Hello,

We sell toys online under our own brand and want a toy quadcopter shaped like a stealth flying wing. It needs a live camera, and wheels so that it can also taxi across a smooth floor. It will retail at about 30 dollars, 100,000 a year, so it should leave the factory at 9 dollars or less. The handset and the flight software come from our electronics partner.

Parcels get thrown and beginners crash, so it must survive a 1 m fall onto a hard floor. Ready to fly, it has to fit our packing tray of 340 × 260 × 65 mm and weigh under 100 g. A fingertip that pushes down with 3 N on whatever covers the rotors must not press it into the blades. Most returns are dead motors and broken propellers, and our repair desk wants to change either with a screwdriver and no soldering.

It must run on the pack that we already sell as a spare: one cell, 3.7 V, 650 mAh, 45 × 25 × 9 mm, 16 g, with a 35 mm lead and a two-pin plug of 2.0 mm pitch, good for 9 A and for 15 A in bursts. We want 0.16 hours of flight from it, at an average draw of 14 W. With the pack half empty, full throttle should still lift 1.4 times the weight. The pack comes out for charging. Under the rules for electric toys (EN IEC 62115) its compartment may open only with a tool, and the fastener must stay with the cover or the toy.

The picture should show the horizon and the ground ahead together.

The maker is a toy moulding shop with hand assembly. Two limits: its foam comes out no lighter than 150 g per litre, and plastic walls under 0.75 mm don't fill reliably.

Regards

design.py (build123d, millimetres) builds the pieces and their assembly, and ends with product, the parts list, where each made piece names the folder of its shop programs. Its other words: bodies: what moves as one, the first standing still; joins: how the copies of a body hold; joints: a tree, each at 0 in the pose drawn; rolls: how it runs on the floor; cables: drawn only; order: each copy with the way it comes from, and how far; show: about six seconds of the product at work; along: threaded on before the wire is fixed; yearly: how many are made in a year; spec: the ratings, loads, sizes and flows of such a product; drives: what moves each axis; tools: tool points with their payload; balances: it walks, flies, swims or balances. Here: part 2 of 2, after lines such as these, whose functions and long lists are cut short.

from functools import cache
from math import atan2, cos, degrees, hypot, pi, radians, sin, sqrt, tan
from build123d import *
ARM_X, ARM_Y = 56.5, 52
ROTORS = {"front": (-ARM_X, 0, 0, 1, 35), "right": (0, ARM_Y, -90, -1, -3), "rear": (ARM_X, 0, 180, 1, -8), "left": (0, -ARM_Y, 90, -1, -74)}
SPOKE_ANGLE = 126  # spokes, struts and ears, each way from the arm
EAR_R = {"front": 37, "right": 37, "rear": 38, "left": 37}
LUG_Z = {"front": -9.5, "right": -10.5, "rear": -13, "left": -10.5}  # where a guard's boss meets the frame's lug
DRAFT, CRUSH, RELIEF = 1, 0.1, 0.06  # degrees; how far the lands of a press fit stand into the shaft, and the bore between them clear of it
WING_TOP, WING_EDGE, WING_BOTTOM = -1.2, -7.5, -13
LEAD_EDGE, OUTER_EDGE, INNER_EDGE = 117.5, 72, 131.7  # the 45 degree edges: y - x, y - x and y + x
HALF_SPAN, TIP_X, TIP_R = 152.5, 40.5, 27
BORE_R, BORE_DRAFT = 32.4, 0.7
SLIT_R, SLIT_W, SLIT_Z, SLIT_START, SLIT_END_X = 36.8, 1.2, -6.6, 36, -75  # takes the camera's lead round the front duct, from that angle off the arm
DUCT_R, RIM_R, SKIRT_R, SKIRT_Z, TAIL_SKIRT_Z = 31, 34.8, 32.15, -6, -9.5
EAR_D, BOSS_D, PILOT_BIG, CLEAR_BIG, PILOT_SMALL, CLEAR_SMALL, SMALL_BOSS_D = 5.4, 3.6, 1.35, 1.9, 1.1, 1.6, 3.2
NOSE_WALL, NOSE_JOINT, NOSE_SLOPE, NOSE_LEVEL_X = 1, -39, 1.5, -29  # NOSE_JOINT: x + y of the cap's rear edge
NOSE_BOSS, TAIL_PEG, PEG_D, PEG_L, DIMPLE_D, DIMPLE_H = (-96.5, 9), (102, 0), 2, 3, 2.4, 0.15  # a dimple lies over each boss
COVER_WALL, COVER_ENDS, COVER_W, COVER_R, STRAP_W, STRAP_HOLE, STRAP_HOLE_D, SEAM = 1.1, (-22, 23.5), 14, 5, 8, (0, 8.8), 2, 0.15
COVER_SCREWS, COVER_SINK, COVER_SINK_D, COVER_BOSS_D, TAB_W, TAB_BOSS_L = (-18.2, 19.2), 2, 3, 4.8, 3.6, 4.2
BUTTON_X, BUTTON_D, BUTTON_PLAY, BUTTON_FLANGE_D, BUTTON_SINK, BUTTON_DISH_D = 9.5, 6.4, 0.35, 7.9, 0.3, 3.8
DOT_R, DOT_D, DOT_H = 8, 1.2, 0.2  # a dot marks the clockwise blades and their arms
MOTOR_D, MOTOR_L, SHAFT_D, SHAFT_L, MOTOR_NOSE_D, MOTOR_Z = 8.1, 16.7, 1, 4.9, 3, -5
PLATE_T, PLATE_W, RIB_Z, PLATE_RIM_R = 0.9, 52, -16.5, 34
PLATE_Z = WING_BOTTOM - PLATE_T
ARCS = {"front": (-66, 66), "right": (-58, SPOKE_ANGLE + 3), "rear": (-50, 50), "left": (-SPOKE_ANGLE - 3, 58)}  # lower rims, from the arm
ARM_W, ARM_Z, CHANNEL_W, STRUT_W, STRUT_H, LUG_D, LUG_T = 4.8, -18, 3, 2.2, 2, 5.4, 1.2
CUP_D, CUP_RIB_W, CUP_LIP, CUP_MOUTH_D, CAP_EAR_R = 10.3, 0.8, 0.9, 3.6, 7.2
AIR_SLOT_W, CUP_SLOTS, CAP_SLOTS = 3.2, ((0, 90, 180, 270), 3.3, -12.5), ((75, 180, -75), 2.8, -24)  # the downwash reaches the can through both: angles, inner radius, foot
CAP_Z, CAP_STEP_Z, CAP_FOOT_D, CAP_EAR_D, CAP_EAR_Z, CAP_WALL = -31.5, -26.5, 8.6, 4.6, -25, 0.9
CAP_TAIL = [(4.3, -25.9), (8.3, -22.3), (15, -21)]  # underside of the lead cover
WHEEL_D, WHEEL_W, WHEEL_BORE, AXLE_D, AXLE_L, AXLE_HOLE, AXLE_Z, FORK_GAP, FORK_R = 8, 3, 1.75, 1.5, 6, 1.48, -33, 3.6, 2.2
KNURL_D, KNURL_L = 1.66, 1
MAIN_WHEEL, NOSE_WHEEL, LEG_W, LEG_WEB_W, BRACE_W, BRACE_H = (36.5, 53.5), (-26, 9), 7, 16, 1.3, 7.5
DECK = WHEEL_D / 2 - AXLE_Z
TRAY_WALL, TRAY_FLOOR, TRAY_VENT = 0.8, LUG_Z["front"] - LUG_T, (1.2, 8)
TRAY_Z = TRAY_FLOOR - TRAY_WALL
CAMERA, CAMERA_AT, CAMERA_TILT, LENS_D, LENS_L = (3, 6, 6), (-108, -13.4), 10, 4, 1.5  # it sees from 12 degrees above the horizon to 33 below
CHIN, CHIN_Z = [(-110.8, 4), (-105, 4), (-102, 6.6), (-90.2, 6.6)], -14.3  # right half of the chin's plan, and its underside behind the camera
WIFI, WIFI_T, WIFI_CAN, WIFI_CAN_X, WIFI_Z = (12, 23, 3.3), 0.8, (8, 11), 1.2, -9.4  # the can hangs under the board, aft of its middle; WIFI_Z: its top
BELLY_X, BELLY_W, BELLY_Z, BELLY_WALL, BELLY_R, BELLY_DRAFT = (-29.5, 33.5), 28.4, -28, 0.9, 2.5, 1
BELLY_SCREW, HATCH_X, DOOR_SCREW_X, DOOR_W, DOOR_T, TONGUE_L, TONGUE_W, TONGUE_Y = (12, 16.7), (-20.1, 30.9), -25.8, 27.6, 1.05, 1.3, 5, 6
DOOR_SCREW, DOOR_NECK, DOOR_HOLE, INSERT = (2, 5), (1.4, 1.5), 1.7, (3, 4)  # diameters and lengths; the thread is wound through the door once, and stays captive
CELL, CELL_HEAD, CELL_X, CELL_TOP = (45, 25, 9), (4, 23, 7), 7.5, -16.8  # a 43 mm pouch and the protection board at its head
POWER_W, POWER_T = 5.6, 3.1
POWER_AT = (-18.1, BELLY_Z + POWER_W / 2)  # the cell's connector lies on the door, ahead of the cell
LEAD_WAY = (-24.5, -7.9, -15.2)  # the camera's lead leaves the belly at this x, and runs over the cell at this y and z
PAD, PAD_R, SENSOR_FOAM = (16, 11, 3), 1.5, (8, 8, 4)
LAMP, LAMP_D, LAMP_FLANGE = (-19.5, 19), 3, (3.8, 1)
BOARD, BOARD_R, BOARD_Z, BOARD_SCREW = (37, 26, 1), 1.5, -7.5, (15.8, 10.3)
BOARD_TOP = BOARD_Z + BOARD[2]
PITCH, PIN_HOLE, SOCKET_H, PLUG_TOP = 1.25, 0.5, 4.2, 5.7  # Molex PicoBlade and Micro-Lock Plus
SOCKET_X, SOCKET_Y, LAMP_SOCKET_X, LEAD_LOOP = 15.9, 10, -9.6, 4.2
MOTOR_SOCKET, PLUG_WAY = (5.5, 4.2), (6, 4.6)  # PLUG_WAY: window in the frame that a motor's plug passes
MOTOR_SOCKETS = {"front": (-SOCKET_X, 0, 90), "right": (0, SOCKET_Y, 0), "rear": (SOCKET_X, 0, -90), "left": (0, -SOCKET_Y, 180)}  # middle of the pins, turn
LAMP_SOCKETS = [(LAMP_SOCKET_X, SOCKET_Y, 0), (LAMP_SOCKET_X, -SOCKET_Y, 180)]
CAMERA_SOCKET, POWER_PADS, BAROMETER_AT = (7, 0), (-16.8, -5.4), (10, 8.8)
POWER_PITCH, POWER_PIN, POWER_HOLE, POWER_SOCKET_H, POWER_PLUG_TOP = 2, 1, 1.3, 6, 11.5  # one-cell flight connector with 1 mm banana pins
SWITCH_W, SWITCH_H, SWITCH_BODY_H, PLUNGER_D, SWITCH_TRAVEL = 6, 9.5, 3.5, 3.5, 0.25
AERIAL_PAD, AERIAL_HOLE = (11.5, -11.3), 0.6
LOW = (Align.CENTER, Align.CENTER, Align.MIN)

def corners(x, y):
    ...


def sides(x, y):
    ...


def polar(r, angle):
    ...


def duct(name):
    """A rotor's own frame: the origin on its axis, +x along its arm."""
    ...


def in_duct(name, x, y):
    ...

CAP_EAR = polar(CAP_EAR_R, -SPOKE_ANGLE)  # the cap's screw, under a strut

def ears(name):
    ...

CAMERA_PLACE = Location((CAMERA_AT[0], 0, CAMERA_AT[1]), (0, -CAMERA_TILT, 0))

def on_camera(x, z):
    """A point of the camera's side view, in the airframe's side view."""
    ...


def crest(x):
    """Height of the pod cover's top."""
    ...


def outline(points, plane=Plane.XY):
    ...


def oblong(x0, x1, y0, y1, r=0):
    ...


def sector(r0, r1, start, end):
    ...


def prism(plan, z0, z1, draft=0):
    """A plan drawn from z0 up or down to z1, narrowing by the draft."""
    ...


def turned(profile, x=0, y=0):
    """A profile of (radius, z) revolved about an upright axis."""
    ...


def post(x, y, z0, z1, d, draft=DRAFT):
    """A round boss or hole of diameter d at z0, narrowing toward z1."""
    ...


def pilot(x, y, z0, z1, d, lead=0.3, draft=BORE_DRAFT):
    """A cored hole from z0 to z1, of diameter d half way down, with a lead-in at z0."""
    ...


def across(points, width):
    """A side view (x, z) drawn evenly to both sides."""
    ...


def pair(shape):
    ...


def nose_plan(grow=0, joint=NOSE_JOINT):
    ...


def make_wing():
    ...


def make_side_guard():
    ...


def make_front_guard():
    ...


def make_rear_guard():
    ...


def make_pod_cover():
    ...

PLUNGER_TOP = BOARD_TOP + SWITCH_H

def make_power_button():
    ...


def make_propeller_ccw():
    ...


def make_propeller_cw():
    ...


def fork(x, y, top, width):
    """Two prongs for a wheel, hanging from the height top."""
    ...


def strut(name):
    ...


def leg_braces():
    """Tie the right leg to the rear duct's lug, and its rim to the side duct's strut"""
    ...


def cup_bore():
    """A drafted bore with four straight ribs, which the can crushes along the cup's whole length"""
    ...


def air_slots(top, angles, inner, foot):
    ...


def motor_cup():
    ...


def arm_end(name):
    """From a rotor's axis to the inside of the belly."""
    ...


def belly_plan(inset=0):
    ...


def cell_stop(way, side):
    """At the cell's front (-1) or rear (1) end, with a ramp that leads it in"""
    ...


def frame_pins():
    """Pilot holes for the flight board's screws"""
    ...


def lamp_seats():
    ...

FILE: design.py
@cache
def make_lower_frame():
    with BuildSketch() as plate:
        Rectangle(PLATE_W, PLATE_W)
        with Locations(*[rotor[:2] for rotor in ROTORS.values()]):
            Circle(DUCT_R + 1, mode=Mode.SUBTRACT)
        add([sector(DUCT_R, PLATE_RIM_R, *ARCS[name]).moved(duct(name)) for name in ROTORS])
        add(belly_plan())
        for x, y in sides(*MAIN_WHEEL):
            add(oblong(DUCT_R + 1, x + LEG_W / 2 + 0.5, y - LEG_WEB_W / 2 - 0.5, y + LEG_WEB_W / 2 + 0.5, 1))
    with BuildPart() as frame:
        add(prism(plate.sketch, PLATE_Z, WING_BOTTOM))
        with BuildPart():  # lower rims of the ducts
            add([prism(sector(DUCT_R, DUCT_R + PLATE_T, ARCS[name][0] + 3, ARCS[name][1] - 3), PLATE_Z, RIB_Z, BORE_DRAFT).moved(duct(name)) for name in ROTORS])
            add(prism(belly_plan(-0.3), RIB_Z, PLATE_Z), mode=Mode.SUBTRACT)
        for name in ROTORS:
            with Locations(duct(name)):
                add(prism(oblong(2, arm_end(name), -ARM_W / 2, ARM_W / 2), WING_BOTTOM, ARM_Z, BORE_DRAFT))
                add(motor_cup())
                with Locations(Rot(0, 0, SPOKE_ANGLE), Rot(0, 0, -SPOKE_ANGLE)):
                    add(strut(name))
                if ROTORS[name][3] < 0:
                    add(post(DOT_R, 0, WING_BOTTOM, WING_BOTTOM + DOT_H, DOT_D))
                add(cup_bore(), mode=Mode.SUBTRACT)
                add(pilot(*CAP_EAR, ARM_Z, ARM_Z + 4, PILOT_SMALL), mode=Mode.SUBTRACT)
                add(prism(oblong(CUP_D / 2 - 0.1, arm_end(name) + 1, -CHANNEL_W / 2 - 0.08, CHANNEL_W / 2 + 0.08), ARM_Z, PLATE_Z, BORE_DRAFT), mode=Mode.SUBTRACT)  # lead channel
        for x, y in sides(*MAIN_WHEEL):  # landing legs
            add(fork(x, y, PLATE_Z, LEG_W))
            with BuildPart():
                add(prism(oblong(x - 0.6, x + 0.6, y - 10, y + 10), PLATE_Z, AXLE_Z + WHEEL_D / 2 + 1, 0.6))
                add(prism(oblong(x - 10, x + 10, y - LEG_WEB_W / 2, y + LEG_WEB_W / 2), PLATE_Z, AXLE_Z + WHEEL_D / 2 + 1, 20), mode=Mode.INTERSECT)
        add([brace for right in leg_braces() for brace in pair(right)])
        add([post(x, y, WING_BOTTOM, BOARD_Z, SMALL_BOSS_D + 0.2) for x, y in corners(*BOARD_SCREW)])
        add(frame_pins(), mode=Mode.SUBTRACT)
        for x, y in corners(*BELLY_SCREW):
            add(post(x, y, WING_BOTTOM, PLATE_Z + 4.8, BOSS_D + 0.1))
            add(pilot(x, y, PLATE_Z, PLATE_Z + 4.8, PILOT_BIG), mode=Mode.SUBTRACT)
        add([post(x, y, PLATE_Z, PLATE_Z - LUG_T, LAMP_D + 2) for x, y in sides(*LAMP)])
        add(lamp_seats(), mode=Mode.SUBTRACT)
        for way, side in corners(1, 1):  # rails and end stops of the cell
            add(prism(oblong(way * (PLUG_WAY[0] / 2 + 0.5), CELL_X + way * (CELL[0] / 2 + 1), side * 9.15, side * 10.05), PLATE_Z, CELL_TOP, DRAFT))
            add(cell_stop(way, side))
        windows = [oblong(-21.5, -13.5, -8.5, 1.5, 0.5), oblong(20.6 - PLUG_WAY[1], 20.6, -PLUG_WAY[0] / 2, PLUG_WAY[0] / 2, 0.5), oblong(-8, 13, -6.5, 6.5, 2)]
        windows += [oblong(-1.6, 1.6, side * 11.8, side * 16.4, 0.5) for side in (1, -1)]
        windows += [oblong(-PLUG_WAY[0] / 2, PLUG_WAY[0] / 2, side * (BELLY_W / 2 - BELLY_WALL - PLUG_WAY[1]), side * (BELLY_W / 2 - BELLY_WALL), 0.5) for side in (1, -1)]
        add([prism(window, PLATE_Z, WING_BOTTOM) for window in windows], mode=Mode.SUBTRACT)  # ways for leads and plugs
    return frame.part


def cap_room():
    inner = [(x - 0.45, z + CAP_WALL) for x, z in CAP_TAIL[:2]] + [(CAP_TAIL[2][0] - CAP_WALL, CAP_TAIL[2][1] + 0.7)]
    r, ledge = MOTOR_D / 2 + 0.08, MOTOR_Z - MOTOR_L
    with BuildPart() as room:
        add(across([(0, ARM_Z), (0, inner[0][1]), *inner, (inner[2][0] + 0.05, ARM_Z)], 6))
        add(prism(oblong(-1, 20, -CHANNEL_W / 2, CHANNEL_W / 2), ARM_Z, CAP_Z, BORE_DRAFT), mode=Mode.INTERSECT)
        add(turned([(0, ARM_Z), (r + 0.25, ARM_Z), (r + 0.07, ARM_Z - 0.3), (r, ledge), (r - 0.6, ledge), (r - 0.75, CAP_Z + 2), (r - 1.9, CAP_Z + CAP_WALL), (0, CAP_Z + CAP_WALL)]))
    return room.part


@cache
def make_motor_cap():
    with BuildPart() as cap:
        add(turned([(0, ARM_Z), (CUP_D / 2 + 0.05, ARM_Z), (CUP_D / 2 - 0.1, CAP_STEP_Z + 0.4), (CAP_FOOT_D / 2, CAP_STEP_Z - 0.4), (CAP_FOOT_D / 2 - 0.1, CAP_Z), (0, CAP_Z)]))
        fillet(cap.faces().sort_by(Axis.Z)[0].edges(), 2)
        with BuildPart():  # cover over the leads
            add(across([(0, ARM_Z), (0, CAP_TAIL[0][1]), *CAP_TAIL, (CAP_TAIL[2][0] + 0.05, ARM_Z)], 6))
            add(prism(oblong(-1, 20, 0.08 - ARM_W / 2, ARM_W / 2 - 0.08), ARM_Z, CAP_Z, BORE_DRAFT), mode=Mode.INTERSECT)
        add(post(*CAP_EAR, ARM_Z, CAP_EAR_Z, CAP_EAR_D + 0.2))
        add(cap_room(), mode=Mode.SUBTRACT)
        add(air_slots(ARM_Z, *CAP_SLOTS), mode=Mode.SUBTRACT)
        add(post(*CAP_EAR, CAP_EAR_Z, ARM_Z - CAP_WALL, COVER_SINK_D + 0.1), mode=Mode.SUBTRACT)
        add(post(*CAP_EAR, ARM_Z, CAP_EAR_Z, CLEAR_SMALL, 0), mode=Mode.SUBTRACT)
    return cap.part


@cache
def make_wheel():
    r, side = WHEEL_D / 2, WHEEL_W / 2
    with BuildPart() as wheel:
        with BuildSketch(Plane.XZ):
            with BuildLine():
                ThreePointArc((r - 0.5, -side), (r, 0), (r - 0.5, side))
                half = [(r - 0.5, side), (r - 1.1, side), (r - 1.25, 0.7), (1.85, 0.7), (1.7, side), (WHEEL_BORE / 2 + 0.15, side), (WHEEL_BORE / 2, side - 0.15)]
                Polyline(*half, *[(x, -z) for x, z in half[::-1]])
            make_face()
        revolve(axis=Axis.Z)
    return wheel.part


# ---- Nose tray, belly and door ----

def chin_plan(inset=0):
    with BuildSketch() as plan:
        add(outline(CHIN + [(x, -y) for x, y in CHIN[::-1]]))
        if inset:
            offset(amount=-inset, kind=Kind.INTERSECTION)
    return plan.sketch


@cache
def tray_room():
    """The pan, a sloping seat for the camera's head, a notch for its lens and a well for the Wi-Fi board's can, all open upward"""
    dx, dz = CAMERA[0] / 2 + 0.03, CAMERA[2] / 2 + 0.03
    toe, heel, floor = on_camera(-dx, -dz), on_camera(dx, -dz), CHIN_Z + TRAY_WALL
    with BuildPart() as room:
        add(across([on_camera(-dx, dz + 0.2), toe, heel, (heel[0] + 0.05, floor), (0, floor), (0, TRAY_FLOOR + 0.3)], 20))
        add(prism(chin_plan(TRAY_WALL - 0.05), TRAY_FLOOR + 0.1, BELLY_Z, BORE_DRAFT), mode=Mode.INTERSECT)
        add(prism(oblong(CHIN[0][0] - 1, toe[0] + 0.5, -LENS_D / 2 - 0.25, LENS_D / 2 + 0.25), TRAY_FLOOR + 0.1, toe[1] + 0.4, BORE_DRAFT))
        add(prism(nose_plan(NOSE_WALL - TRAY_WALL, NOSE_JOINT + 4), WING_EDGE, TRAY_FLOOR, DRAFT))
    return room.part


@cache
def make_nose_tray():
    """The nose's lower shell, screwed under the front lugs and, through the Wi-Fi board, to the front guard. It is open to the duct, whose air leaves by the vents."""
    toe, heel = on_camera(-CAMERA[0] / 2, -CAMERA[2] / 2 - TRAY_WALL), on_camera(CAMERA[0] / 2, -CAMERA[2] / 2 - TRAY_WALL)
    with BuildSketch() as holes:
        with Locations(*ears("front"), *sides(*NOSE_BOSS)):
            Circle(CLEAR_BIG / 2)
        with Locations((NOSE_BOSS[0] + WIFI_CAN_X, 0)):
            with GridLocations(2 * TRAY_VENT[0], 0, 3, 1):
                SlotOverall(TRAY_VENT[1], TRAY_VENT[0], rotation=90)
    with BuildPart() as tray:
        add(prism(nose_plan(NOSE_WALL), WING_EDGE - SEAM, TRAY_Z, DRAFT))
        with BuildPart():  # chin
            add(across([(-120, TRAY_FLOOR), (-120, toe[1]), toe, (CHIN[1][0] - 0.15, heel[1]), (CHIN[1][0] - 0.1, CHIN_Z), (0, CHIN_Z), (0, TRAY_FLOOR)], 20))
            add(prism(chin_plan(), TRAY_Z, BELLY_Z, BORE_DRAFT), mode=Mode.INTERSECT)
        add(tray_room(), mode=Mode.SUBTRACT)
        add(post(-ARM_X, 0, WING_EDGE, TRAY_Z, 2 * BORE_R + 0.8, 0), mode=Mode.SUBTRACT)
        for side in (1, -1):  # a notch for the strut, a pad and a stop for the Wi-Fi board
            add(prism(oblong(0, EAR_R["front"] - 1.9, -STRUT_W / 2 - 0.2, STRUT_W / 2 + 0.2), TRAY_Z, TRAY_FLOOR).moved(duct("front") * Rot(0, 0, side * SPOKE_ANGLE)), mode=Mode.SUBTRACT)
            add(post(NOSE_BOSS[0], side * NOSE_BOSS[1], TRAY_FLOOR, WIFI_Z - WIFI_T, BOSS_D + 0.2))
            x = NOSE_BOSS[0] - WIFI[0] / 2 - 0.15
            add(prism(oblong(x - TRAY_WALL, x, side * (NOSE_BOSS[1] - 1.5), side * (NOSE_BOSS[1] + 1.5)), TRAY_FLOOR, WIFI_Z, 3))
        add(prism(holes.sketch, BELLY_Z, WING_EDGE), mode=Mode.SUBTRACT)
    return tray.part


def belly_shell():
    with BuildPart() as shell:
        add(prism(belly_plan(), PLATE_Z, BELLY_Z, BELLY_DRAFT))
    return shell.part


def insert_hole():
    """For a brass heat-set insert M2 x 4"""
    return pilot(DOOR_SCREW_X, 0, BELLY_Z, BELLY_Z + INSERT[1] + 0.6, INSERT[0], 0.15, 0)


@cache
def make_belly():
    floor = BELLY_Z + BELLY_WALL
    with BuildPart() as belly:
        add(belly_shell())
        with BuildPart(mode=Mode.SUBTRACT):  # the room, open below between the front floor and the sill
            add(prism(belly_plan(BELLY_WALL), PLATE_Z, BELLY_Z, BELLY_DRAFT))
            add([prism(oblong(x, x + reach, -20, 20), BELLY_Z, floor) for x, reach in zip(HATCH_X, (-15, 15))], mode=Mode.SUBTRACT)
        for name in ROTORS:  # notches that fit over the arms
            with Locations(duct(name)):
                add(prism(oblong(arm_end(name) - 3, arm_end(name) + 1, -ARM_W / 2 - 0.2, ARM_W / 2 + 0.2), PLATE_Z, ARM_Z - 0.15, DRAFT), mode=Mode.SUBTRACT)
        for x, y in corners(*BELLY_SCREW):
            side = 1 if y > 0 else -1
            add(prism(oblong(x - 2.1, x + 2.1, side * (BELLY_W / 2 - 0.5), y), PLATE_Z, PLATE_Z - LUG_T))
            add(post(x, y, PLATE_Z, PLATE_Z - LUG_T, 4.2, 0))
            add(post(x, y, PLATE_Z, PLATE_Z - LUG_T, CLEAR_BIG, 0), mode=Mode.SUBTRACT)
        add(prism(oblong(LEAD_WAY[0] - 0.9, LEAD_WAY[0] + 0.9, -BELLY_W, BELLY_WALL + 1 - BELLY_W / 2), PLATE_Z, LEAD_WAY[2] - 0.8, DRAFT), mode=Mode.SUBTRACT)  # for the camera's lead
        add(post(DOOR_SCREW_X, 0, floor, BELLY_Z + INSERT[1] + 0.6, 2 * INSERT[0]))
        add(insert_hole(), mode=Mode.SUBTRACT)
        add([fork(x, y, BELLY_Z, 2 * FORK_R + 0.8) for x, y in sides(*NOSE_WHEEL)])
    return belly.part


def tongue_side():
    back, top = HATCH_X[1] - 0.15, BELLY_Z + BELLY_WALL + 0.15
    return [(back - 1.1, BELLY_Z), (back, BELLY_Z), (back, top), (back + TONGUE_L - 0.3, top), (back + TONGUE_L, top + 0.15), (back + TONGUE_L, top + DOOR_T), (back - 1.1, top + DOOR_T)]


@cache
def make_battery_door():
    """Hooks over the belly's sill and carries one captive screw"""
    with BuildSketch() as plan:
        add(oblong(HATCH_X[0] - 0.4, HATCH_X[1] - 0.15, -DOOR_W / 2, DOOR_W / 2, 1.5))
        with Locations((DOOR_SCREW_X + 4, 0)):
            SlotCenterToCenter(8, 6)
        with Locations((DOOR_SCREW_X, 0)):
            Circle(DOOR_HOLE / 2, mode=Mode.SUBTRACT)
        with Locations((-8, 0), (24, 0)):
            with GridLocations(3, 0, 3, 1):
                SlotOverall(14, 1.3, rotation=90, mode=Mode.SUBTRACT)  # vents
    with BuildPart() as door:
        add(prism(plan.sketch, BELLY_Z - DOOR_T, BELLY_Z))
        add([prism(oblong(HATCH_X[0] + 3, HATCH_X[1] - 3, side * (12.8 - DOOR_T), side * 12.8), BELLY_Z, BELLY_Z + 1.8) for side in (1, -1)])
        with Locations(*sides(0, TONGUE_Y)):
            add(across(tongue_side(), TONGUE_W))
    return door.part


@cache
def make_foam_pad():
    """Soft self-adhesive sponge; presses the cell onto its rails"""
    with BuildPart() as pad:
        with BuildSketch():
            RectangleRounded(*PAD[:2], PAD_R)
        extrude(amount=PAD[2])
    return pad.part


@cache
def make_sensor_foam():
    """Open-cell sponge, glued by its rim over the barometer to keep draughts and light off it"""
    with BuildPart() as pad:
        with BuildSketch():
            RectangleRounded(*SENSOR_FOAM[:2], PAD_R)
        extrude(amount=SENSOR_FOAM[2])
    return pad.part


# ---- Flight board and bought parts ----

def socket_place(x, y, turn):
    return Location((x, y, BOARD_TOP), (0, 0, turn))


CAMERA_SOCKET_PLACE = Location((*CAMERA_SOCKET, BOARD_Z), (180, 0, 90))
POWER_PLACE = Location(Plane((POWER_AT[0], POWER_PLUG_TOP / 2, POWER_AT[1]), x_dir=(0, 0, 1), z_dir=(0, -1, 0)))


def pin_row(ways, pitch=PITCH):
    return [(k - (ways - 1) / 2) * pitch for k in range(ways)]


@cache
def make_flight_board():
    with BuildPart() as board:
        with BuildSketch():
            RectangleRounded(*BOARD[:2], BOARD_R)
            with Locations(*corners(*BOARD_SCREW)):
                Circle(CLEAR_SMALL / 2, mode=Mode.SUBTRACT)
            with Locations(*[place[:2] for place in LAMP_SOCKETS]):
                with GridLocations(PITCH, 0, 2, 1):
                    Circle(PIN_HOLE / 2, mode=Mode.SUBTRACT)
            with Locations(POWER_PADS):
                with GridLocations(0, POWER_PITCH, 1, 2):
                    Circle(POWER_HOLE / 2, mode=Mode.SUBTRACT)
            with Locations(AERIAL_PAD):
                Circle(AERIAL_HOLE / 2, mode=Mode.SUBTRACT)
        extrude(amount=BOARD[2])
    return board.part


def socket(ways, pitch, width, depth, height, pin, tail=0):
    """A shrouded header; depth: its faces behind and before the pins, which stand out below by tail. The slot in its wall keys the plug."""
    with BuildPart() as body:
        add(prism(oblong(-width / 2, width / 2, *depth), 0, height))
        add(prism(oblong(0.45 - width / 2, width / 2 - 0.45, depth[0] + 0.4, depth[1] - 0.4), 1.2, height), mode=Mode.SUBTRACT)
        add(prism(oblong(-0.6, 0.6, 0, depth[1]), 2, height), mode=Mode.SUBTRACT)
        add([post(x, 0, -tail, height - 0.8, pin, 0) for x in pin_row(ways, pitch)])
    return body.part


def plug(ways, pitch, width, depth, height, pin, top):
    with BuildPart() as body:
        add(prism(oblong(0.45 - width / 2, width / 2 - 0.45, depth[0] + 0.4, depth[1] - 0.4), 1.2, height))
        add(prism(oblong(-0.5, 0.5, 0, depth[1]), 2.2, height))
        add(prism(oblong(-width / 2, width / 2, *depth), height, top))
        add([post(x, 0, 1.2, height - 0.5, pin, 0) for x in pin_row(ways, pitch)], mode=Mode.SUBTRACT)
    return body.part


TWO_WAY, FOUR_WAY = [(ways, PITCH, (ways - 1) * PITCH + 3, depth, SOCKET_H, 0.4) for ways, depth in ((2, (-1.15, 2.05)), (4, (-1.2, 2.5)))]
MOTOR_WAY = (2, PITCH, MOTOR_SOCKET[0], (-MOTOR_SOCKET[1] / 2, MOTOR_SOCKET[1] / 2), SOCKET_H, 0.4)
POWER_WAY = (2, POWER_PITCH, POWER_W, (-POWER_T / 2, POWER_T / 2), POWER_SOCKET_H, POWER_PIN)


def make_motor_socket():
    return socket(*MOTOR_WAY)


def make_motor_plug():
    return plug(*MOTOR_WAY, PLUG_TOP)


def make_socket():
    return socket(*TWO_WAY, BOARD[2] + 0.9)


def make_plug():
    return plug(*TWO_WAY, PLUG_TOP)


def make_camera_socket():
    return socket(*FOUR_WAY)


def make_camera_plug():
    return plug(*FOUR_WAY, PLUG_TOP)


def make_power_socket():
    return socket(*POWER_WAY)


def make_power_plug():
    return plug(*POWER_WAY, POWER_PLUG_TOP)


def make_motor_can():
    with BuildPart() as can:
        with Locations((0, 0, -MOTOR_L / 2)):
            Cylinder(MOTOR_D / 2, MOTOR_L)
        fillet(can.edges().group_by(Axis.Z)[-1], 0.4)
        with Locations((0, 0, 0.2)):
            Cylinder(MOTOR_NOSE_D / 2, 0.6)  # front bush
        with Locations((0, 0, -MOTOR_L)):
            Cylinder(MOTOR_D / 2 - 0.5, 0.8, mode=Mode.SUBTRACT)  # the brush cap lies inside the rim
        with Locations((0, 0, 0.5)):
            Hole(SHAFT_D / 2 + 0.03, MOTOR_L - 1.5)
    return can.part


def make_motor_shaft():
    with BuildPart() as shaft:
        with Locations((0, 0, 3 - MOTOR_L)):
            Cylinder(SHAFT_D / 2, SHAFT_L + MOTOR_L - 3, align=LOW)
        chamfer(shaft.edges().group_by(Axis.Z)[-1], 0.1)
    return shaft.part


def make_switch_body():
    side = SWITCH_W / 2
    leg = [(side - 0.3, 1), (side - 0.3, 1.3), (side + 0.7, 1.3), (side + 0.7, 0.3), (side + 1.5, 0.3), (side + 1.5, 0), (side + 0.4, 0), (side + 0.4, 1)]
    with BuildPart() as body:
        Box(SWITCH_W, SWITCH_W, SWITCH_BODY_H, align=LOW)
        with Locations((0, 0, SWITCH_BODY_H)):
            Cylinder(PLUNGER_D / 2 + 0.1, 2 * (0.8 + SWITCH_TRAVEL), mode=Mode.SUBTRACT)
        with PolarLocations(0, 2):
            with Locations(*sides(0, 2.25)):
                add(across(leg, 0.7))
    return body.part


def make_switch_plunger():
    with BuildPart() as plunger:
        with Locations((0, 0, SWITCH_BODY_H - 0.8)):
            Cylinder(PLUNGER_D / 2, SWITCH_H - SWITCH_BODY_H + 0.8, align=LOW)
        chamfer(plunger.faces().sort_by(Axis.Z)[-1].edges(), 0.15)
    return plunger.part


def make_cell():
    with BuildPart() as cell:
        with Locations((CELL_HEAD[0] / 2, 0, 0)):
            Box(CELL[0] - CELL_HEAD[0], *CELL[1:])
        with Locations(((CELL_HEAD[0] - CELL[0]) / 2, 0, 0)):
            Box(*CELL_HEAD)  # the pouch's tabs and the protection board, under tape
        fillet(cell.edges().filter_by(Axis.X), 1.8)
        fillet(cell.faces().sort_by(Axis.X)[0].edges(), 0.8)
    return cell.part


def make_camera():
    with BuildPart() as head:
        Box(*CAMERA)
        with BuildSketch(Plane.YZ.offset(-CAMERA[0] / 2)):
            Circle(LENS_D / 2)
        extrude(amount=-LENS_L)
        with BuildSketch(Plane.YZ.offset(-CAMERA[0] / 2 - LENS_L)):
            Circle(1.1)
        extrude(amount=0.5, taper=40, mode=Mode.SUBTRACT)
    return head.part


def make_wifi_board():
    with BuildPart() as module:
        add(prism(oblong(-WIFI[0] / 2, WIFI[0] / 2, -WIFI[1] / 2, WIFI[1] / 2), 0, -WIFI_T))
        with Locations((WIFI_CAN_X, 0, -WIFI[2])):
            Box(*WIFI_CAN, WIFI[2] - WIFI_T, align=LOW)  # screening can
        with Locations((1.4 - WIFI[0] / 2, 0, -WIFI_T - 1)):
            Box(2.4, 8, 1, align=LOW)  # ribbon socket
        with Locations(*sides(0, NOSE_BOSS[1])):
            Hole(CLEAR_BIG / 2)
    return module.part


def make_lamp():
    with BuildPart() as led:
        Cylinder(LAMP_D / 2, 5.2, align=LOW)
        fillet(led.faces().sort_by(Axis.Z)[-1].edges(), 1.4)
        Cylinder(LAMP_FLANGE[0] / 2, LAMP_FLANGE[1], align=LOW)
        with Locations((-1.25, 0, -4), (1.25, 0, -4)):
            Box(0.5, 0.5, 4, align=LOW)
    return led.part


def tapping_screw(d, length, head_d, head_h, point):
    with BuildPart() as screw:
        add(turned([(0, -length), (0.15, -length), (d / 2, point - length), (d / 2, 0), (head_d / 2, 0), (head_d / 2, 0.58 * head_h), (0.35 * head_d, head_h), (0, head_h)]))
        with Locations((0, 0, head_h)):
            with PolarLocations(0, 2, angular_range=180):
                Box(0.55 * head_d, 0.13 * head_d, head_h, mode=Mode.SUBTRACT)  # cross recess
    return screw.part


def make_frame_screw():
    return tapping_screw(1.7, 5, 3.2, 1.41, 1.36)


def make_nose_screw():
    return tapping_screw(1.7, 6, 3.2, 1.41, 1.36)


def make_door_screw():
    """M2 pan head with a neck, longer than the door is thick, between head and thread."""
    (d, length), (neck_d, neck) = DOOR_SCREW, DOOR_NECK
    with BuildPart() as screw:
        add(turned([(0, -length), (d / 2 - 0.25, -length), (d / 2, 0.25 - length), (d / 2, -neck), (neck_d / 2, -neck), (neck_d / 2, 0), (d, 0), (d, 0.7), (0.6 * d, 0.8 * d), (0, 0.8 * d)]))
        with Locations((0, 0, 0.8 * d)):
            with PolarLocations(0, 2, angular_range=180):
                Box(1.1 * d, 0.25 * d, 0.8 * d, mode=Mode.SUBTRACT)  # cross recess
    return screw.part


def make_door_insert():
    with BuildPart() as insert:
        with Locations((0, 0, -INSERT[1])):
            Cylinder(INSERT[0] / 2, INSERT[1], align=LOW)
        Hole(DOOR_SCREW[0] / 2)
    return insert.part


def make_small_screw():
    return tapping_screw(1.4, 4, 2.7, 1.16, 1.12)


def make_axle():
    """The knurl, at the end that goes in last, bites into the fork's outer prong."""
    with BuildPart() as pin:
        Cylinder(AXLE_D / 2, AXLE_L, align=LOW)
        chamfer(pin.edges().filter_by(GeomType.CIRCLE), 0.15)
        with BuildSketch(Plane.XY.offset(0.15)):
            with PolarLocations(KNURL_D / 2 - 0.2, 10):
                RegularPolygon(0.2, 4)
        extrude(amount=KNURL_L)
    return pin.part


WHEELS = dict(zip(("right wheel", "left wheel", "right nose wheel", "left nose wheel"), sides(*MAIN_WHEEL) + sides(*NOSE_WHEEL)))

if __name__ == "__main__":
    UP, OVER = Pos(0, 0, DECK), Rot(180, 0, 0)
    spin = {name: UP * Location((x, y, 0), (0, 0, angle)) for name, (x, y, _, _, angle) in ROTORS.items()}
    switch_place = UP * Location((BUTTON_X, 0, BOARD_TOP), (0, 0, 90))
    can, shaft, axle, lamp, header, lead_plug = make_motor_can(), make_motor_shaft(), make_axle(), make_lamp(), make_socket(), make_plug()
    big, long, small, motor_socket, motor_plug = make_frame_screw(), make_nose_screw(), make_small_screw(), make_motor_socket(), make_motor_plug()
    assembly = Compound(children=[
        UP * make_lower_frame(),  # Lower frame-1
        UP * make_wing(),  # Wing-1
        UP * make_front_guard(),  # Front guard-1
        *[UP * duct(name) * make_side_guard() for name in ("right", "left")],  # Side guard
        UP * make_rear_guard(),  # Rear guard-1
        UP * make_pod_cover(),  # Pod cover-1
        UP * Pos(BUTTON_X, 0) * make_power_button(),  # Power button-1
        *[spin[name] * make_propeller_ccw() for name in ("front", "rear")],  # Propeller CCW
        *[spin[name] * make_propeller_cw() for name in ("right", "left")],  # Propeller CW
        *[UP * duct(name) * Pos(0, 0, MOTOR_Z) * can for name in ROTORS],  # Motor can
        *[spin[name] * Pos(0, 0, MOTOR_Z) * shaft for name in ROTORS],  # Motor shaft
        *[UP * duct(name) * make_motor_cap() for name in ROTORS],  # Motor cap
        UP * make_nose_tray(),  # Nose tray-1
        UP * make_belly(),  # Belly-1
        UP * make_battery_door(),  # Battery door-1
        *[UP * Location((x, y, AXLE_Z), (90, 0, 0)) * make_wheel() for x, y in WHEELS.values()],  # Wheel
        *[UP * Location((x, y + side * AXLE_L / 2, AXLE_Z), (side * 90, 0, 0)) * axle for (x, y), side in zip(WHEELS.values(), (1, -1, 1, -1))],  # Axle
        UP * Pos(0, 0, BOARD_Z) * make_flight_board(),  # Flight board-1
        *[UP * socket_place(*place) * motor_socket for place in MOTOR_SOCKETS.values()],  # Motor socket
        *[UP * socket_place(*place) * motor_plug for place in MOTOR_SOCKETS.values()],  # Motor plug
        *[UP * socket_place(*place) * header for place in LAMP_SOCKETS],  # Socket
        *[UP * socket_place(*place) * lead_plug for place in LAMP_SOCKETS],  # Plug
        UP * CAMERA_SOCKET_PLACE * make_camera_socket(),  # Camera socket-1
        UP * CAMERA_SOCKET_PLACE * make_camera_plug(),  # Camera plug-1
        UP * POWER_PLACE * make_power_socket(),  # Power socket-1
        UP * POWER_PLACE * make_power_plug(),  # Power plug-1
        switch_place * make_switch_body(),  # Switch body-1
        switch_place * make_switch_plunger(),  # Switch plunger-1
        UP * Pos(CELL_X, 0, CELL_TOP - CELL[2] / 2) * make_cell(),  # Cell-1
        UP * CAMERA_PLACE * make_camera(),  # Camera-1
        UP * Pos(NOSE_BOSS[0], 0, WIFI_Z) * make_wifi_board(),  # Wifi board-1
        UP * Pos(CELL_X, 0, BELLY_Z) * make_foam_pad(),  # Foam pad-1
        UP * Pos(*BAROMETER_AT, BOARD_TOP) * make_sensor_foam(),  # Sensor foam-1
        *[UP * Pos(x, y, WING_BOTTOM + LAMP_FLANGE[1]) * OVER * lamp for x, y in sides(*LAMP)],  # Lamp
        *[UP * Pos(x, y, LUG_Z[name] - LUG_T) * OVER * big for name in ("right", "rear", "left") for x, y in ears(name)],  # Frame screw
        *[UP * Pos(x, y, PLATE_Z - LUG_T) * OVER * big for x, y in corners(*BELLY_SCREW)],  # Frame screw
        *[UP * Pos(x, y, TRAY_Z) * OVER * long for x, y in (*ears("front"), *sides(*NOSE_BOSS))],  # Nose screw
        UP * Pos(DOOR_SCREW_X, 0, BELLY_Z) * OVER * make_door_insert(),  # Door insert-1
        UP * Pos(DOOR_SCREW_X, 0, BELLY_Z - DOOR_T) * OVER * make_door_screw(),  # Door screw-1
        *[UP * duct(name) * Pos(*CAP_EAR, ARM_Z - CAP_WALL) * OVER * small for name in ROTORS],  # Small screw
        *[UP * Pos(x, y, BOARD_TOP) * small for x, y in corners(*BOARD_SCREW)],  # Small screw
        *[UP * Pos(x, 0, crest(x) - COVER_SINK) * small for x in COVER_SCREWS],  # Small screw
    ])


# ---- Wiring ----

LEAD_D, THIN_LEAD_D, POWER_LEAD_D, RIBBON_T, THIN_LOOP = 0.7, 0.5, 1.2, 0.2, 3.7  # thin-walled wire of 26, 32 and 22 AWG
LEAD_Z, LOOP_Z = -15.4, BOARD_TOP + PLUG_TOP + LEAD_LOOP / 2 + 0.2  # in the arms; over the plugs


def lead(d, colour, points, radius, place=Location()):
    """A wire along straight runs, with each corner bent to the radius."""
    points = [(Pos(0, 0, DECK) * place * Pos(*p)).position for p in points]
    ways = [(b - a).normalized() for a, b in zip(points, points[1:])]
    through = [(points[0], ways[0])]
    for corner, before, after in zip(points[1:], ways, ways[1:]):
        reach = radius * tan(radians(before.get_angle(after)) / 2)
        through += [(p, way) for p, way in ((corner - before * reach, before), (corner + after * reach, after)) if (p - through[-1][0]).length > 0.05]
    through.append((points[-1], ways[-1]))
    return {"d": d, "finish": colour + " plastic", "through": [["frame", [round(v, 2) for v in p], [round(v, 3) for v in way]] for p, way in through]}


def into_plug(x, y, outward, loop=THIN_LOOP):
    """Up past the board's edge, over, and down into a plug at (x, y)."""
    edge = (x + outward[0] * loop, y + outward[1] * loop)
    return [(*edge, LOOP_Z), (x, y, LOOP_Z), (x, y, BOARD_TOP + PLUG_TOP)]


def motor_leads(name):
    plug_x, back = (ARM_X - SOCKET_X if name in ("front", "rear") else ARM_Y - SOCKET_Y), MOTOR_Z - MOTOR_L + 0.4
    colours = ("white", "black") if ROTORS[name][3] > 0 else ("red", "blue")
    return [lead(LEAD_D, colour, [(0, y, back), (0, y, back - 2.7), (3.6, y, back - 2.7), (12.2, y, LEAD_Z), (plug_x - LEAD_LOOP, y, LEAD_Z), *into_plug(plug_x, y, (-1, 0), LEAD_LOOP)], LEAD_LOOP / 2, duct(name))
            for y, colour in zip(pin_row(2), colours)]


def lamp_leads(side):
    x, rise = LAMP_SOCKET_X, side * (SOCKET_Y + THIN_LOOP)
    return [lead(THIN_LEAD_D, colour, [(LAMP[0] + leg, side * LAMP[1], WING_BOTTOM + 5), (LAMP[0] + leg, side * LAMP[1], z), (x + pin, rise, z), *into_plug(x + pin, side * SOCKET_Y, (0, side))], 1.7)
            for leg, pin, z, colour in zip((-1.25, 1.25), pin_row(2), (-5.5, -6.2), ("red", "black")[::side])]


def beside(points, aside, lift):
    """The same way, moved to its left and up."""
    ways = [Vector(b[0] - a[0], b[1] - a[1]).normalized() for a, b in zip(points, points[1:])]
    mitres = [(a + b) / (1 + a.dot(b)) for a, b in zip(ways[:1] + ways, ways + ways[-1:])]
    return [(x - aside * way.Y, y + aside * way.X, z + lift) for (x, y, z), way in zip(points, mitres)]


def camera_leads():
    """Four wires, two by two, from the plug over the cell, out of the belly, through the wing's slit and along the tray's rim; and the head's ribbon."""
    x, y, z = LEAD_WAY
    slit, pan, edge = SLIT_Z - 0.7, WIFI_Z - WIFI_T / 2, LEAD_EDGE - 2.2
    arc = [(*in_duct("front", *polar(SLIT_R, -angle)), height) for angle, height in ((42, z), (54, -9.5), (66, slit), (78, slit), (90, slit))]
    way = [(-7, y, z), (x, y, z), (x, -LAMP[1], z), *arc, (SLIT_END_X + 7, -SLIT_R, slit), (SLIT_R - edge, -SLIT_R, pan), (-89, 89 - edge, pan)]
    wires = []
    for pin, (aside, lift), colour in zip(pin_row(4), ((1, -1), (1, 1), (-1, -1), (-1, 1)), ("red", "black", "white", "yellow")):
        plug_at, pad_x = (CAMERA_SOCKET[0], CAMERA_SOCKET[1] + pin), NOSE_BOSS[0] + 3.5 + pin
        run = beside(way, aside * 0.52 * THIN_LEAD_D, lift * 0.64 * THIN_LEAD_D)
        wires.append(lead(THIN_LEAD_D, colour, [(*plug_at, BOARD_Z - PLUG_TOP), (*plug_at, run[0][2]), (0, plug_at[1], run[0][2]), *run, (pad_x, -19, run[-1][2]), (pad_x, -WIFI[1] / 2, pan)], 1.6))
    head, socket_z = on_camera(CAMERA[0] / 2, 0), WIFI_Z - WIFI_T - 0.5
    ribbon = [head, on_camera(CAMERA[0] / 2 + 1.7, 0), (NOSE_BOSS[0] - WIFI[0] / 2 - 0.7, socket_z), (NOSE_BOSS[0] - WIFI[0] / 2 + 0.2, socket_z)]
    return [*wires, lead(RIBBON_T, "brown", [(x, 0, height) for x, height in ribbon], 0.8)]


def power_leads():
    """The board's pigtail and the cell's own lead each lie in a loop ahead of the cell, so that cell and connector come right out of the hatch to be parted."""
    x, end, turn = POWER_AT[0], POWER_PLUG_TOP / 2, POWER_PLUG_TOP / 2 + 3.8
    wires = []
    for pin, colour in zip(pin_row(2, POWER_PITCH), ("red", "black")):
        z, pad_y, high, low = POWER_AT[1] + pin, POWER_PADS[1] + pin, -17.4 + 0.65 * pin, -20.6 + 0.7 * pin
        wires.append(lead(POWER_LEAD_D, colour, [(POWER_PADS[0], pad_y, BOARD_Z), (POWER_PADS[0], pad_y, high), (-27.4, pad_y, high), (-27.4, turn, low - 0.6), (x, turn, z), (x, end, z)], 3.6))
        wires.append(lead(POWER_LEAD_D, colour, [(CELL_X - CELL[0] / 2, 7.2, low), (-25.7, 7.2, low), (-25.7, -turn, low - 0.6), (x, -turn, z), (x, -end, z)], 3.6))
    return wires


def wifi_aerial():
    """A quarter wave at 2.4 GHz, laid in the right half of the nose tray, far from cell and flight board."""
    z, edge = WIFI_Z - WIFI_T / 2, LEAD_EDGE - 2.2
    return lead(THIN_LEAD_D, "grey", [(NOSE_BOSS[0] - 3, WIFI[1] / 2, z), (NOSE_BOSS[0] - 3, edge + NOSE_BOSS[0] - 3, z), (-80.5, edge - 80.5, z)], 3)


def aerial():
    """A quarter wave at 2.4 GHz, laid forward under the hump."""
    x, y = AERIAL_PAD
    return lead(THIN_LEAD_D, "grey", [(x, y, BOARD_TOP), (x, y, 0), (x - 3, -7, 4.5), (-9.5, -7, 6.5)], 3)


MOTOR, SWITCH = "coreless motor 8 x 16, shaft 1, 3.4 V, 53000 rpm", "tactile switch 6 x 6 x 9.5, surface mount, 1.6 N"
GREY, BLACK, ORANGE = "#4e4f4d plastic", "#161616 plastic", "#ff6a0e plastic"
PROPELLERS = {"front": "Propeller CCW-1", "right": "Propeller CW-1", "rear": "Propeller CCW-2", "left": "Propeller CW-2"}
ABOVE, BELOW = [0, 0, 1], [0, 0, -1]
LENS_AT = on_camera(-CAMERA[0] / 2 - LENS_L, 0)


def copies(name, first, last):
    return [f"{name}-{k}" for k in range(first, last + 1)]


def wheel_steps(numbers):
    return [{"put": [f"Wheel-{k}" for k in numbers], "from": BELOW, "travel": 12},
            *[{"put": [f"Axle-{k}"], "from": [0, side, 0], "travel": 8} for k, side in zip(numbers, (1, -1))]]

product = {
    "name": "Stealth-wing toy quadcopter",
    "yearly": 100000,
    "pieces": {
        "Wing": {"folder": "wing", "material": "foam", "finish": "#242524 foam"},
        "Front guard": {"folder": "front_guard", "material": "PP", "finish": GREY},
        "Side guard": {"folder": "side_guard", "material": "PP", "finish": GREY},
        "Rear guard": {"folder": "rear_guard", "material": "PP", "finish": GREY},
        "Pod cover": {"folder": "pod_cover", "material": "PP", "finish": GREY},
        "Power button": {"folder": "power_button", "material": "PP", "finish": "#424341 plastic"},
        "Propeller CCW": {"folder": "propeller_ccw", "material": "PP", "finish": ORANGE},
        "Propeller CW": {"folder": "propeller_cw", "material": "PP", "finish": ORANGE},
        "Lower frame": {"folder": "lower_frame", "material": "PP", "finish": BLACK},
        "Motor cap": {"folder": "motor_cap", "material": "PP", "finish": "#2c2c2c plastic"},
        "Nose tray": {"folder": "nose_tray", "material": "PP", "finish": GREY},
        "Belly": {"folder": "belly", "material": "PP", "finish": GREY},
        "Battery door": {"folder": "battery_door", "material": "ABS", "finish": GREY},
        "Wheel": {"folder": "wheel", "material": "acetal (POM)", "finish": BLACK},
        "Foam pad": {"folder": "foam_pad", "material": "foam", "finish": "black foam"},
        "Sensor foam": {"folder": "sensor_foam", "material": "foam", "finish": "black foam"},
        "Flight board": {"folder": "flight_board", "material": "FR4", "finish": "green"},
        "Motor can": {"bought": MOTOR, "material": "steel, nickel plated", "finish": "nickel", "grams": 3.95},
        "Motor shaft": {"bought": MOTOR, "material": "stainless steel", "finish": "steel", "grams": 0.15},
        "Switch body": {"bought": SWITCH, "material": "pa6", "finish": "black plastic", "grams": 0.25},
        "Switch plunger": {"bought": SWITCH, "material": "pom", "finish": "grey plastic", "grams": 0.09},
        "Cell": {"bought": "lithium polymer pouch cell 902543, 3.7 V, 650 mAh, 25C, 45 long with protection board and thermistor, 35 mm leads", "material": "foil pouch, lithium polymer", "finish": "silver foil", "grams": 16},  # the protection board reads the thermistor
        "Camera": {"bought": "camera head 6 x 6, 640 x 480, 0.1 W, on a ribbon", "material": "plastic", "finish": "black plastic", "grams": 0.3},
        "Wifi board": {"bought": "Wi-Fi transmitter board 23 x 12, 2.4 GHz, 3.7 V 0.8 W, with ribbon socket and wire aerial", "material": "circuit board", "finish": "tin", "grams": 2},
        "Lamp": {"bought": "LED 3", "finish": "clear"},  # white
        "Motor socket": {"bought": "header Molex Micro-Lock Plus 505568, 2 ways, 1.25 mm, 3.6 A", "material": "pa66", "finish": "white plastic", "grams": 0.1},
        "Motor plug": {"bought": "plug Molex Micro-Lock Plus 505565, 2 ways, 1.25 mm, 3.6 A with 26 AWG", "material": "pa66", "finish": "white plastic", "grams": 0.06},
        "Socket": {"bought": "header Molex PicoBlade 53047, 2 ways, 1.25 mm, 1 A", "material": "pa66", "finish": "white plastic", "grams": 0.06},
        "Plug": {"bought": "plug Molex PicoBlade 51021, 2 ways, 1.25 mm, 1 A", "material": "pa66", "finish": "white plastic", "grams": 0.04},
        "Camera socket": {"bought": "header Molex PicoBlade 53398, 4 ways, 1.25 mm, 1 A", "material": "pa66", "finish": "white plastic", "grams": 0.1},
        "Camera plug": {"bought": "plug Molex PicoBlade 51021, 4 ways, 1.25 mm, 1 A", "material": "pa66", "finish": "white plastic", "grams": 0.07},
        "Power socket": {"bought": "battery socket on a pigtail, two 1 mm banana pins at 2.0 mm, 9 A, 15 A in bursts", "material": "pa66", "finish": "white plastic", "grams": 0.17},
        "Power plug": {"bought": "battery plug, 2 ways at 2.0 mm, 9 A, 15 A in bursts", "material": "pa66", "finish": "white plastic", "grams": 0.25},
        "Axle": {"bought": "toy axle pin 1.5 x 6, straight knurl at one end", "material": "steel, nickel plated", "finish": "nickel", "grams": 0.08},
        "Frame screw": {"bought": "TAPPING 1.7x5", "finish": "blackened steel"},
        "Nose screw": {"bought": "TAPPING 1.7x6", "finish": "blackened steel"},
        "Door screw": {"bought": "captive pan head screw M2 x 5, cross recess, necked", "material": "steel", "finish": "blackened steel", "grams": 0.22,
                       "threads": [{"male": True, "d": DOOR_SCREW[0], "pitch": 0.4, "from": [0, 0, -DOOR_NECK[1]], "to": [0, 0, -DOOR_SCREW[1]]}]},
        "Door insert": {"bought": "INSERT M2x4", "finish": "brass"},
        "Small screw": {"bought": "TAPPING 1.4x4", "finish": "blackened steel"},
    },
    "bodies": {
        "frame": ["Lower frame-1"],
        **{f"{name} rotor": [f"Motor shaft-{k}", PROPELLERS[name]] for k, name in enumerate(ROTORS, 1)},
        **{name: [f"Wheel-{k}"] for k, name in enumerate(WHEELS, 1)},
        "button": ["Switch plunger-1", "Power button-1"],
    },
    "joins": [
        *[[f"Motor can-{k}", "Lower frame-1", "press"] for k in range(1, 5)],
        *[[f"Motor shaft-{k}", PROPELLERS[name], "press"] for k, name in enumerate(ROTORS, 1)],
        *[[f"Axle-{k}", "Lower frame-1" if k < 3 else "Belly-1", "press"] for k in range(1, 5)],
        *[[name, "Lower frame-1", "press"] for name in copies("Lamp", 1, 2)],
        *[[name, "Flight board-1", "solder"] for name in [*copies("Motor socket", 1, 4), *copies("Socket", 1, 2), "Camera socket-1", "Switch body-1"]],
        *[[f"Motor plug-{k}", f"Motor socket-{k}", "press"] for k in range(1, 5)],
        *[[f"Plug-{k}", f"Socket-{k}", "press"] for k in range(1, 3)],
        ["Camera plug-1", "Camera socket-1", "press"], ["Power plug-1", "Power socket-1", "press"],  # all plugs hold by their contacts' springs and pull out by hand
        ["Power button-1", "Switch plunger-1", "press"],
        ["Power socket-1", "Battery door-1", "rests"],
        ["Door insert-1", "Belly-1", "press"],
        ["Foam pad-1", "Battery door-1", "glue"], ["Sensor foam-1", "Flight board-1", "glue"],
    ],
    "joints": [
        *[{"name": f"{name} rotor", "type": "hinge", "on": "frame", "moves": f"{name} rotor", "at": [x, y, DECK + MOTOR_Z], "axis": ABOVE} for name, (x, y, *_) in ROTORS.items()],
        *[{"name": name, "type": "hinge", "on": "frame", "moves": name, "at": [x, y, DECK + AXLE_Z], "axis": [0, 1, 0]} for name, (x, y) in WHEELS.items()],
        {"name": "button", "type": "slide", "on": "frame", "moves": "button", "at": [BUTTON_X, 0, DECK + PLUNGER_TOP], "axis": BELOW, "range": [0, SWITCH_TRAVEL]},
    ],
    # Direct drive, 0.6 mN m an ampere. The centre of gravity lies on the rotors' middle, so in hover each carries 22 g, at 26,000 rpm, 1.0 mN m and 1.8 A.
    # Full throttle on a full cell: 39 g at 34,500 rpm, 1.75 mN m and 3.1 A, 1.8 times the weight; on a half-empty one 36 g, 1.6 times.
    "drives": [{"joint": f"{name} rotor", "by": [f"Motor can-{k}", f"Motor shaft-{k}"], "rated": 0.0011, "peak": 0.00175, "speed": 207000} for k, name in enumerate(ROTORS, 1)],
    "tools": [{"on": "Camera-1", "at": [LENS_AT[0], 0, DECK + LENS_AT[1]], "payload_kg": 0}],
    "balances": True,  # it flies
    "rolls": {"along": [-1, 0, 0], "wheels": [[name, f"Wheel-{k}"] for k, name in enumerate(WHEELS, 1)]},
    # VBAT: the cell, 3.7 V and 16 A at most, through the power plug and its pigtail at J8: 5.3 A in hover, 12.6 A in a burst of full throttle.
    #   Front, right, rear and left motor: low-side MOSFETs Q1 to Q4 (20 A), flywheel diodes D1 to D4 (3 A), plugs J1 to J4 (3.6 A), two leads along each arm.
    #   The controller reads each motor's current on its shunt, R14 to R17. It ramps the motors up, holds the cell's current to 9 A after two seconds,
    #   and stops all four at a knock, at a lost signal, or when a blocked rotor has drawn over 4 A for 0.1 s.
    #   It keeps the craft's lean to 9 degrees, so that the camera doesn't lose the horizon.
    # VSW: VBAT behind the high-side switch Q5, 0.3 A. The button turns it on, and the controller holds it through Q6.
    #   Wi-Fi board, 0.25 A and serial data: plug J7, four leads to the nose, where the camera and a wire aerial hang on it.
    #   Right and left lamp, 10 mA each, blinked by Q7: plugs J5 and J6.
    # +3V0: regulator U5 on VSW, 40 mA, for controller U1, radio U2 with its aerial, inertial sensor U3 and barometer U4, all on the board.
    # No brakes or encoders. At a second press the controller lets VSW go, and the gate pull-downs hold all four motors off.
    "cables": [*[wire for name in ROTORS for wire in motor_leads(name)], *lamp_leads(1), *lamp_leads(-1), *camera_leads(), *power_leads(), aerial(), wifi_aerial()],
    "order": [
        {"put": ["Lower frame-1"]},
        *wheel_steps((1, 2)),
        *[{"put": [f"Motor can-{k}", f"Motor shaft-{k}"], "from": BELOW, "travel": 30} for k in range(1, 5)],
        {"put": copies("Motor cap", 1, 4), "from": BELOW, "travel": 15},
        {"put": copies("Small screw", 1, 4), "from": BELOW, "travel": 15},
        {"put": copies("Lamp", 1, 2), "from": ABOVE, "travel": 15},
        {"group": "board", "steps": [
            {"put": ["Flight board-1"]},
            {"put": ["Switch body-1", "Switch plunger-1"], "from": ABOVE, "travel": 10},
            {"put": [*copies("Motor socket", 1, 4), *copies("Socket", 1, 2), "Sensor foam-1"], "from": ABOVE, "travel": 15},
            {"put": ["Camera socket-1"], "from": BELOW, "travel": 10}]},
        {"put": ["@board"], "from": ABOVE, "travel": 20},
        {"put": copies("Small screw", 5, 8), "from": ABOVE, "travel": 15},
        {"put": [*copies("Motor plug", 1, 4), *copies("Plug", 1, 2), "Power button-1"], "from": ABOVE, "travel": 15},
        {"put": ["Wing-1"], "from": ABOVE, "travel": 40},
        {"put": list(PROPELLERS.values()), "from": ABOVE, "travel": 30},
        {"put": ["Front guard-1", "Rear guard-1", *copies("Side guard", 1, 2)], "from": ABOVE, "travel": 35},
        {"put": copies("Frame screw", 1, 6), "from": BELOW, "travel": 30},
        {"put": ["Pod cover-1"], "from": ABOVE, "travel": 25},
        {"put": copies("Small screw", 9, 10), "from": ABOVE, "travel": 10},
        {"group": "nose", "steps": [{"put": ["Nose tray-1"]}, {"put": ["Camera-1", "Wifi board-1"], "from": ABOVE, "travel": 15}]},  # both come joined by their ribbon
        {"put": ["@nose"], "from": BELOW, "travel": 30},
        {"put": copies("Nose screw", 1, 4), "from": BELOW, "travel": 15},
        {"put": ["Camera plug-1"], "from": BELOW, "travel": 30},  # through the frame's open window, once its lead lies in the wing's slit
        {"group": "belly", "steps": [{"put": ["Belly-1"]}, {"put": ["Door insert-1"], "from": BELOW, "travel": 15}, *wheel_steps((3, 4))]},
        {"put": ["@belly"], "from": BELOW, "travel": 30},
        {"put": copies("Frame screw", 7, 10), "from": BELOW, "travel": 30},
        {"group": "connector", "steps": [{"put": ["Power socket-1"]}, {"put": ["Power plug-1"], "from": [0, -1, 0], "travel": 10}]},  # mated outside the hatch
        {"put": ["@connector"], "from": BELOW, "travel": 25},
        {"put": ["Cell-1"], "from": BELOW, "travel": 30},
        {"group": "door", "steps": [{"put": ["Battery door-1"]}, {"put": ["Foam pad-1"], "from": ABOVE, "travel": 10}]},
        {"put": ["@door"], "path": [[-TONGUE_L - 0.05, 0, 0], [0, 0, -15]]},
        {"put": ["Door screw-1"], "from": BELOW, "travel": 15},
    ],
    "show": [
        {"move": {"button": SWITCH_TRAVEL}, "seconds": 0.3},
        {"move": {"button": 0}, "light": True, "seconds": 0.3},
        {"move": {f"{name} rotor": 1080 * rotor[3] for name, rotor in ROTORS.items()}, "seconds": 1.5},
        {"move": {"roll": 200, **{f"{name} rotor": 7200 * rotor[3] for name, rotor in ROTORS.items()}}, "seconds": 4, "steady": True},
    ],
    "spec": {"size": [229, 2 * HALF_SPAN, None], "grams": 80, "volts": 3.7, "watts": 14, "run_hours": 0.16},
}
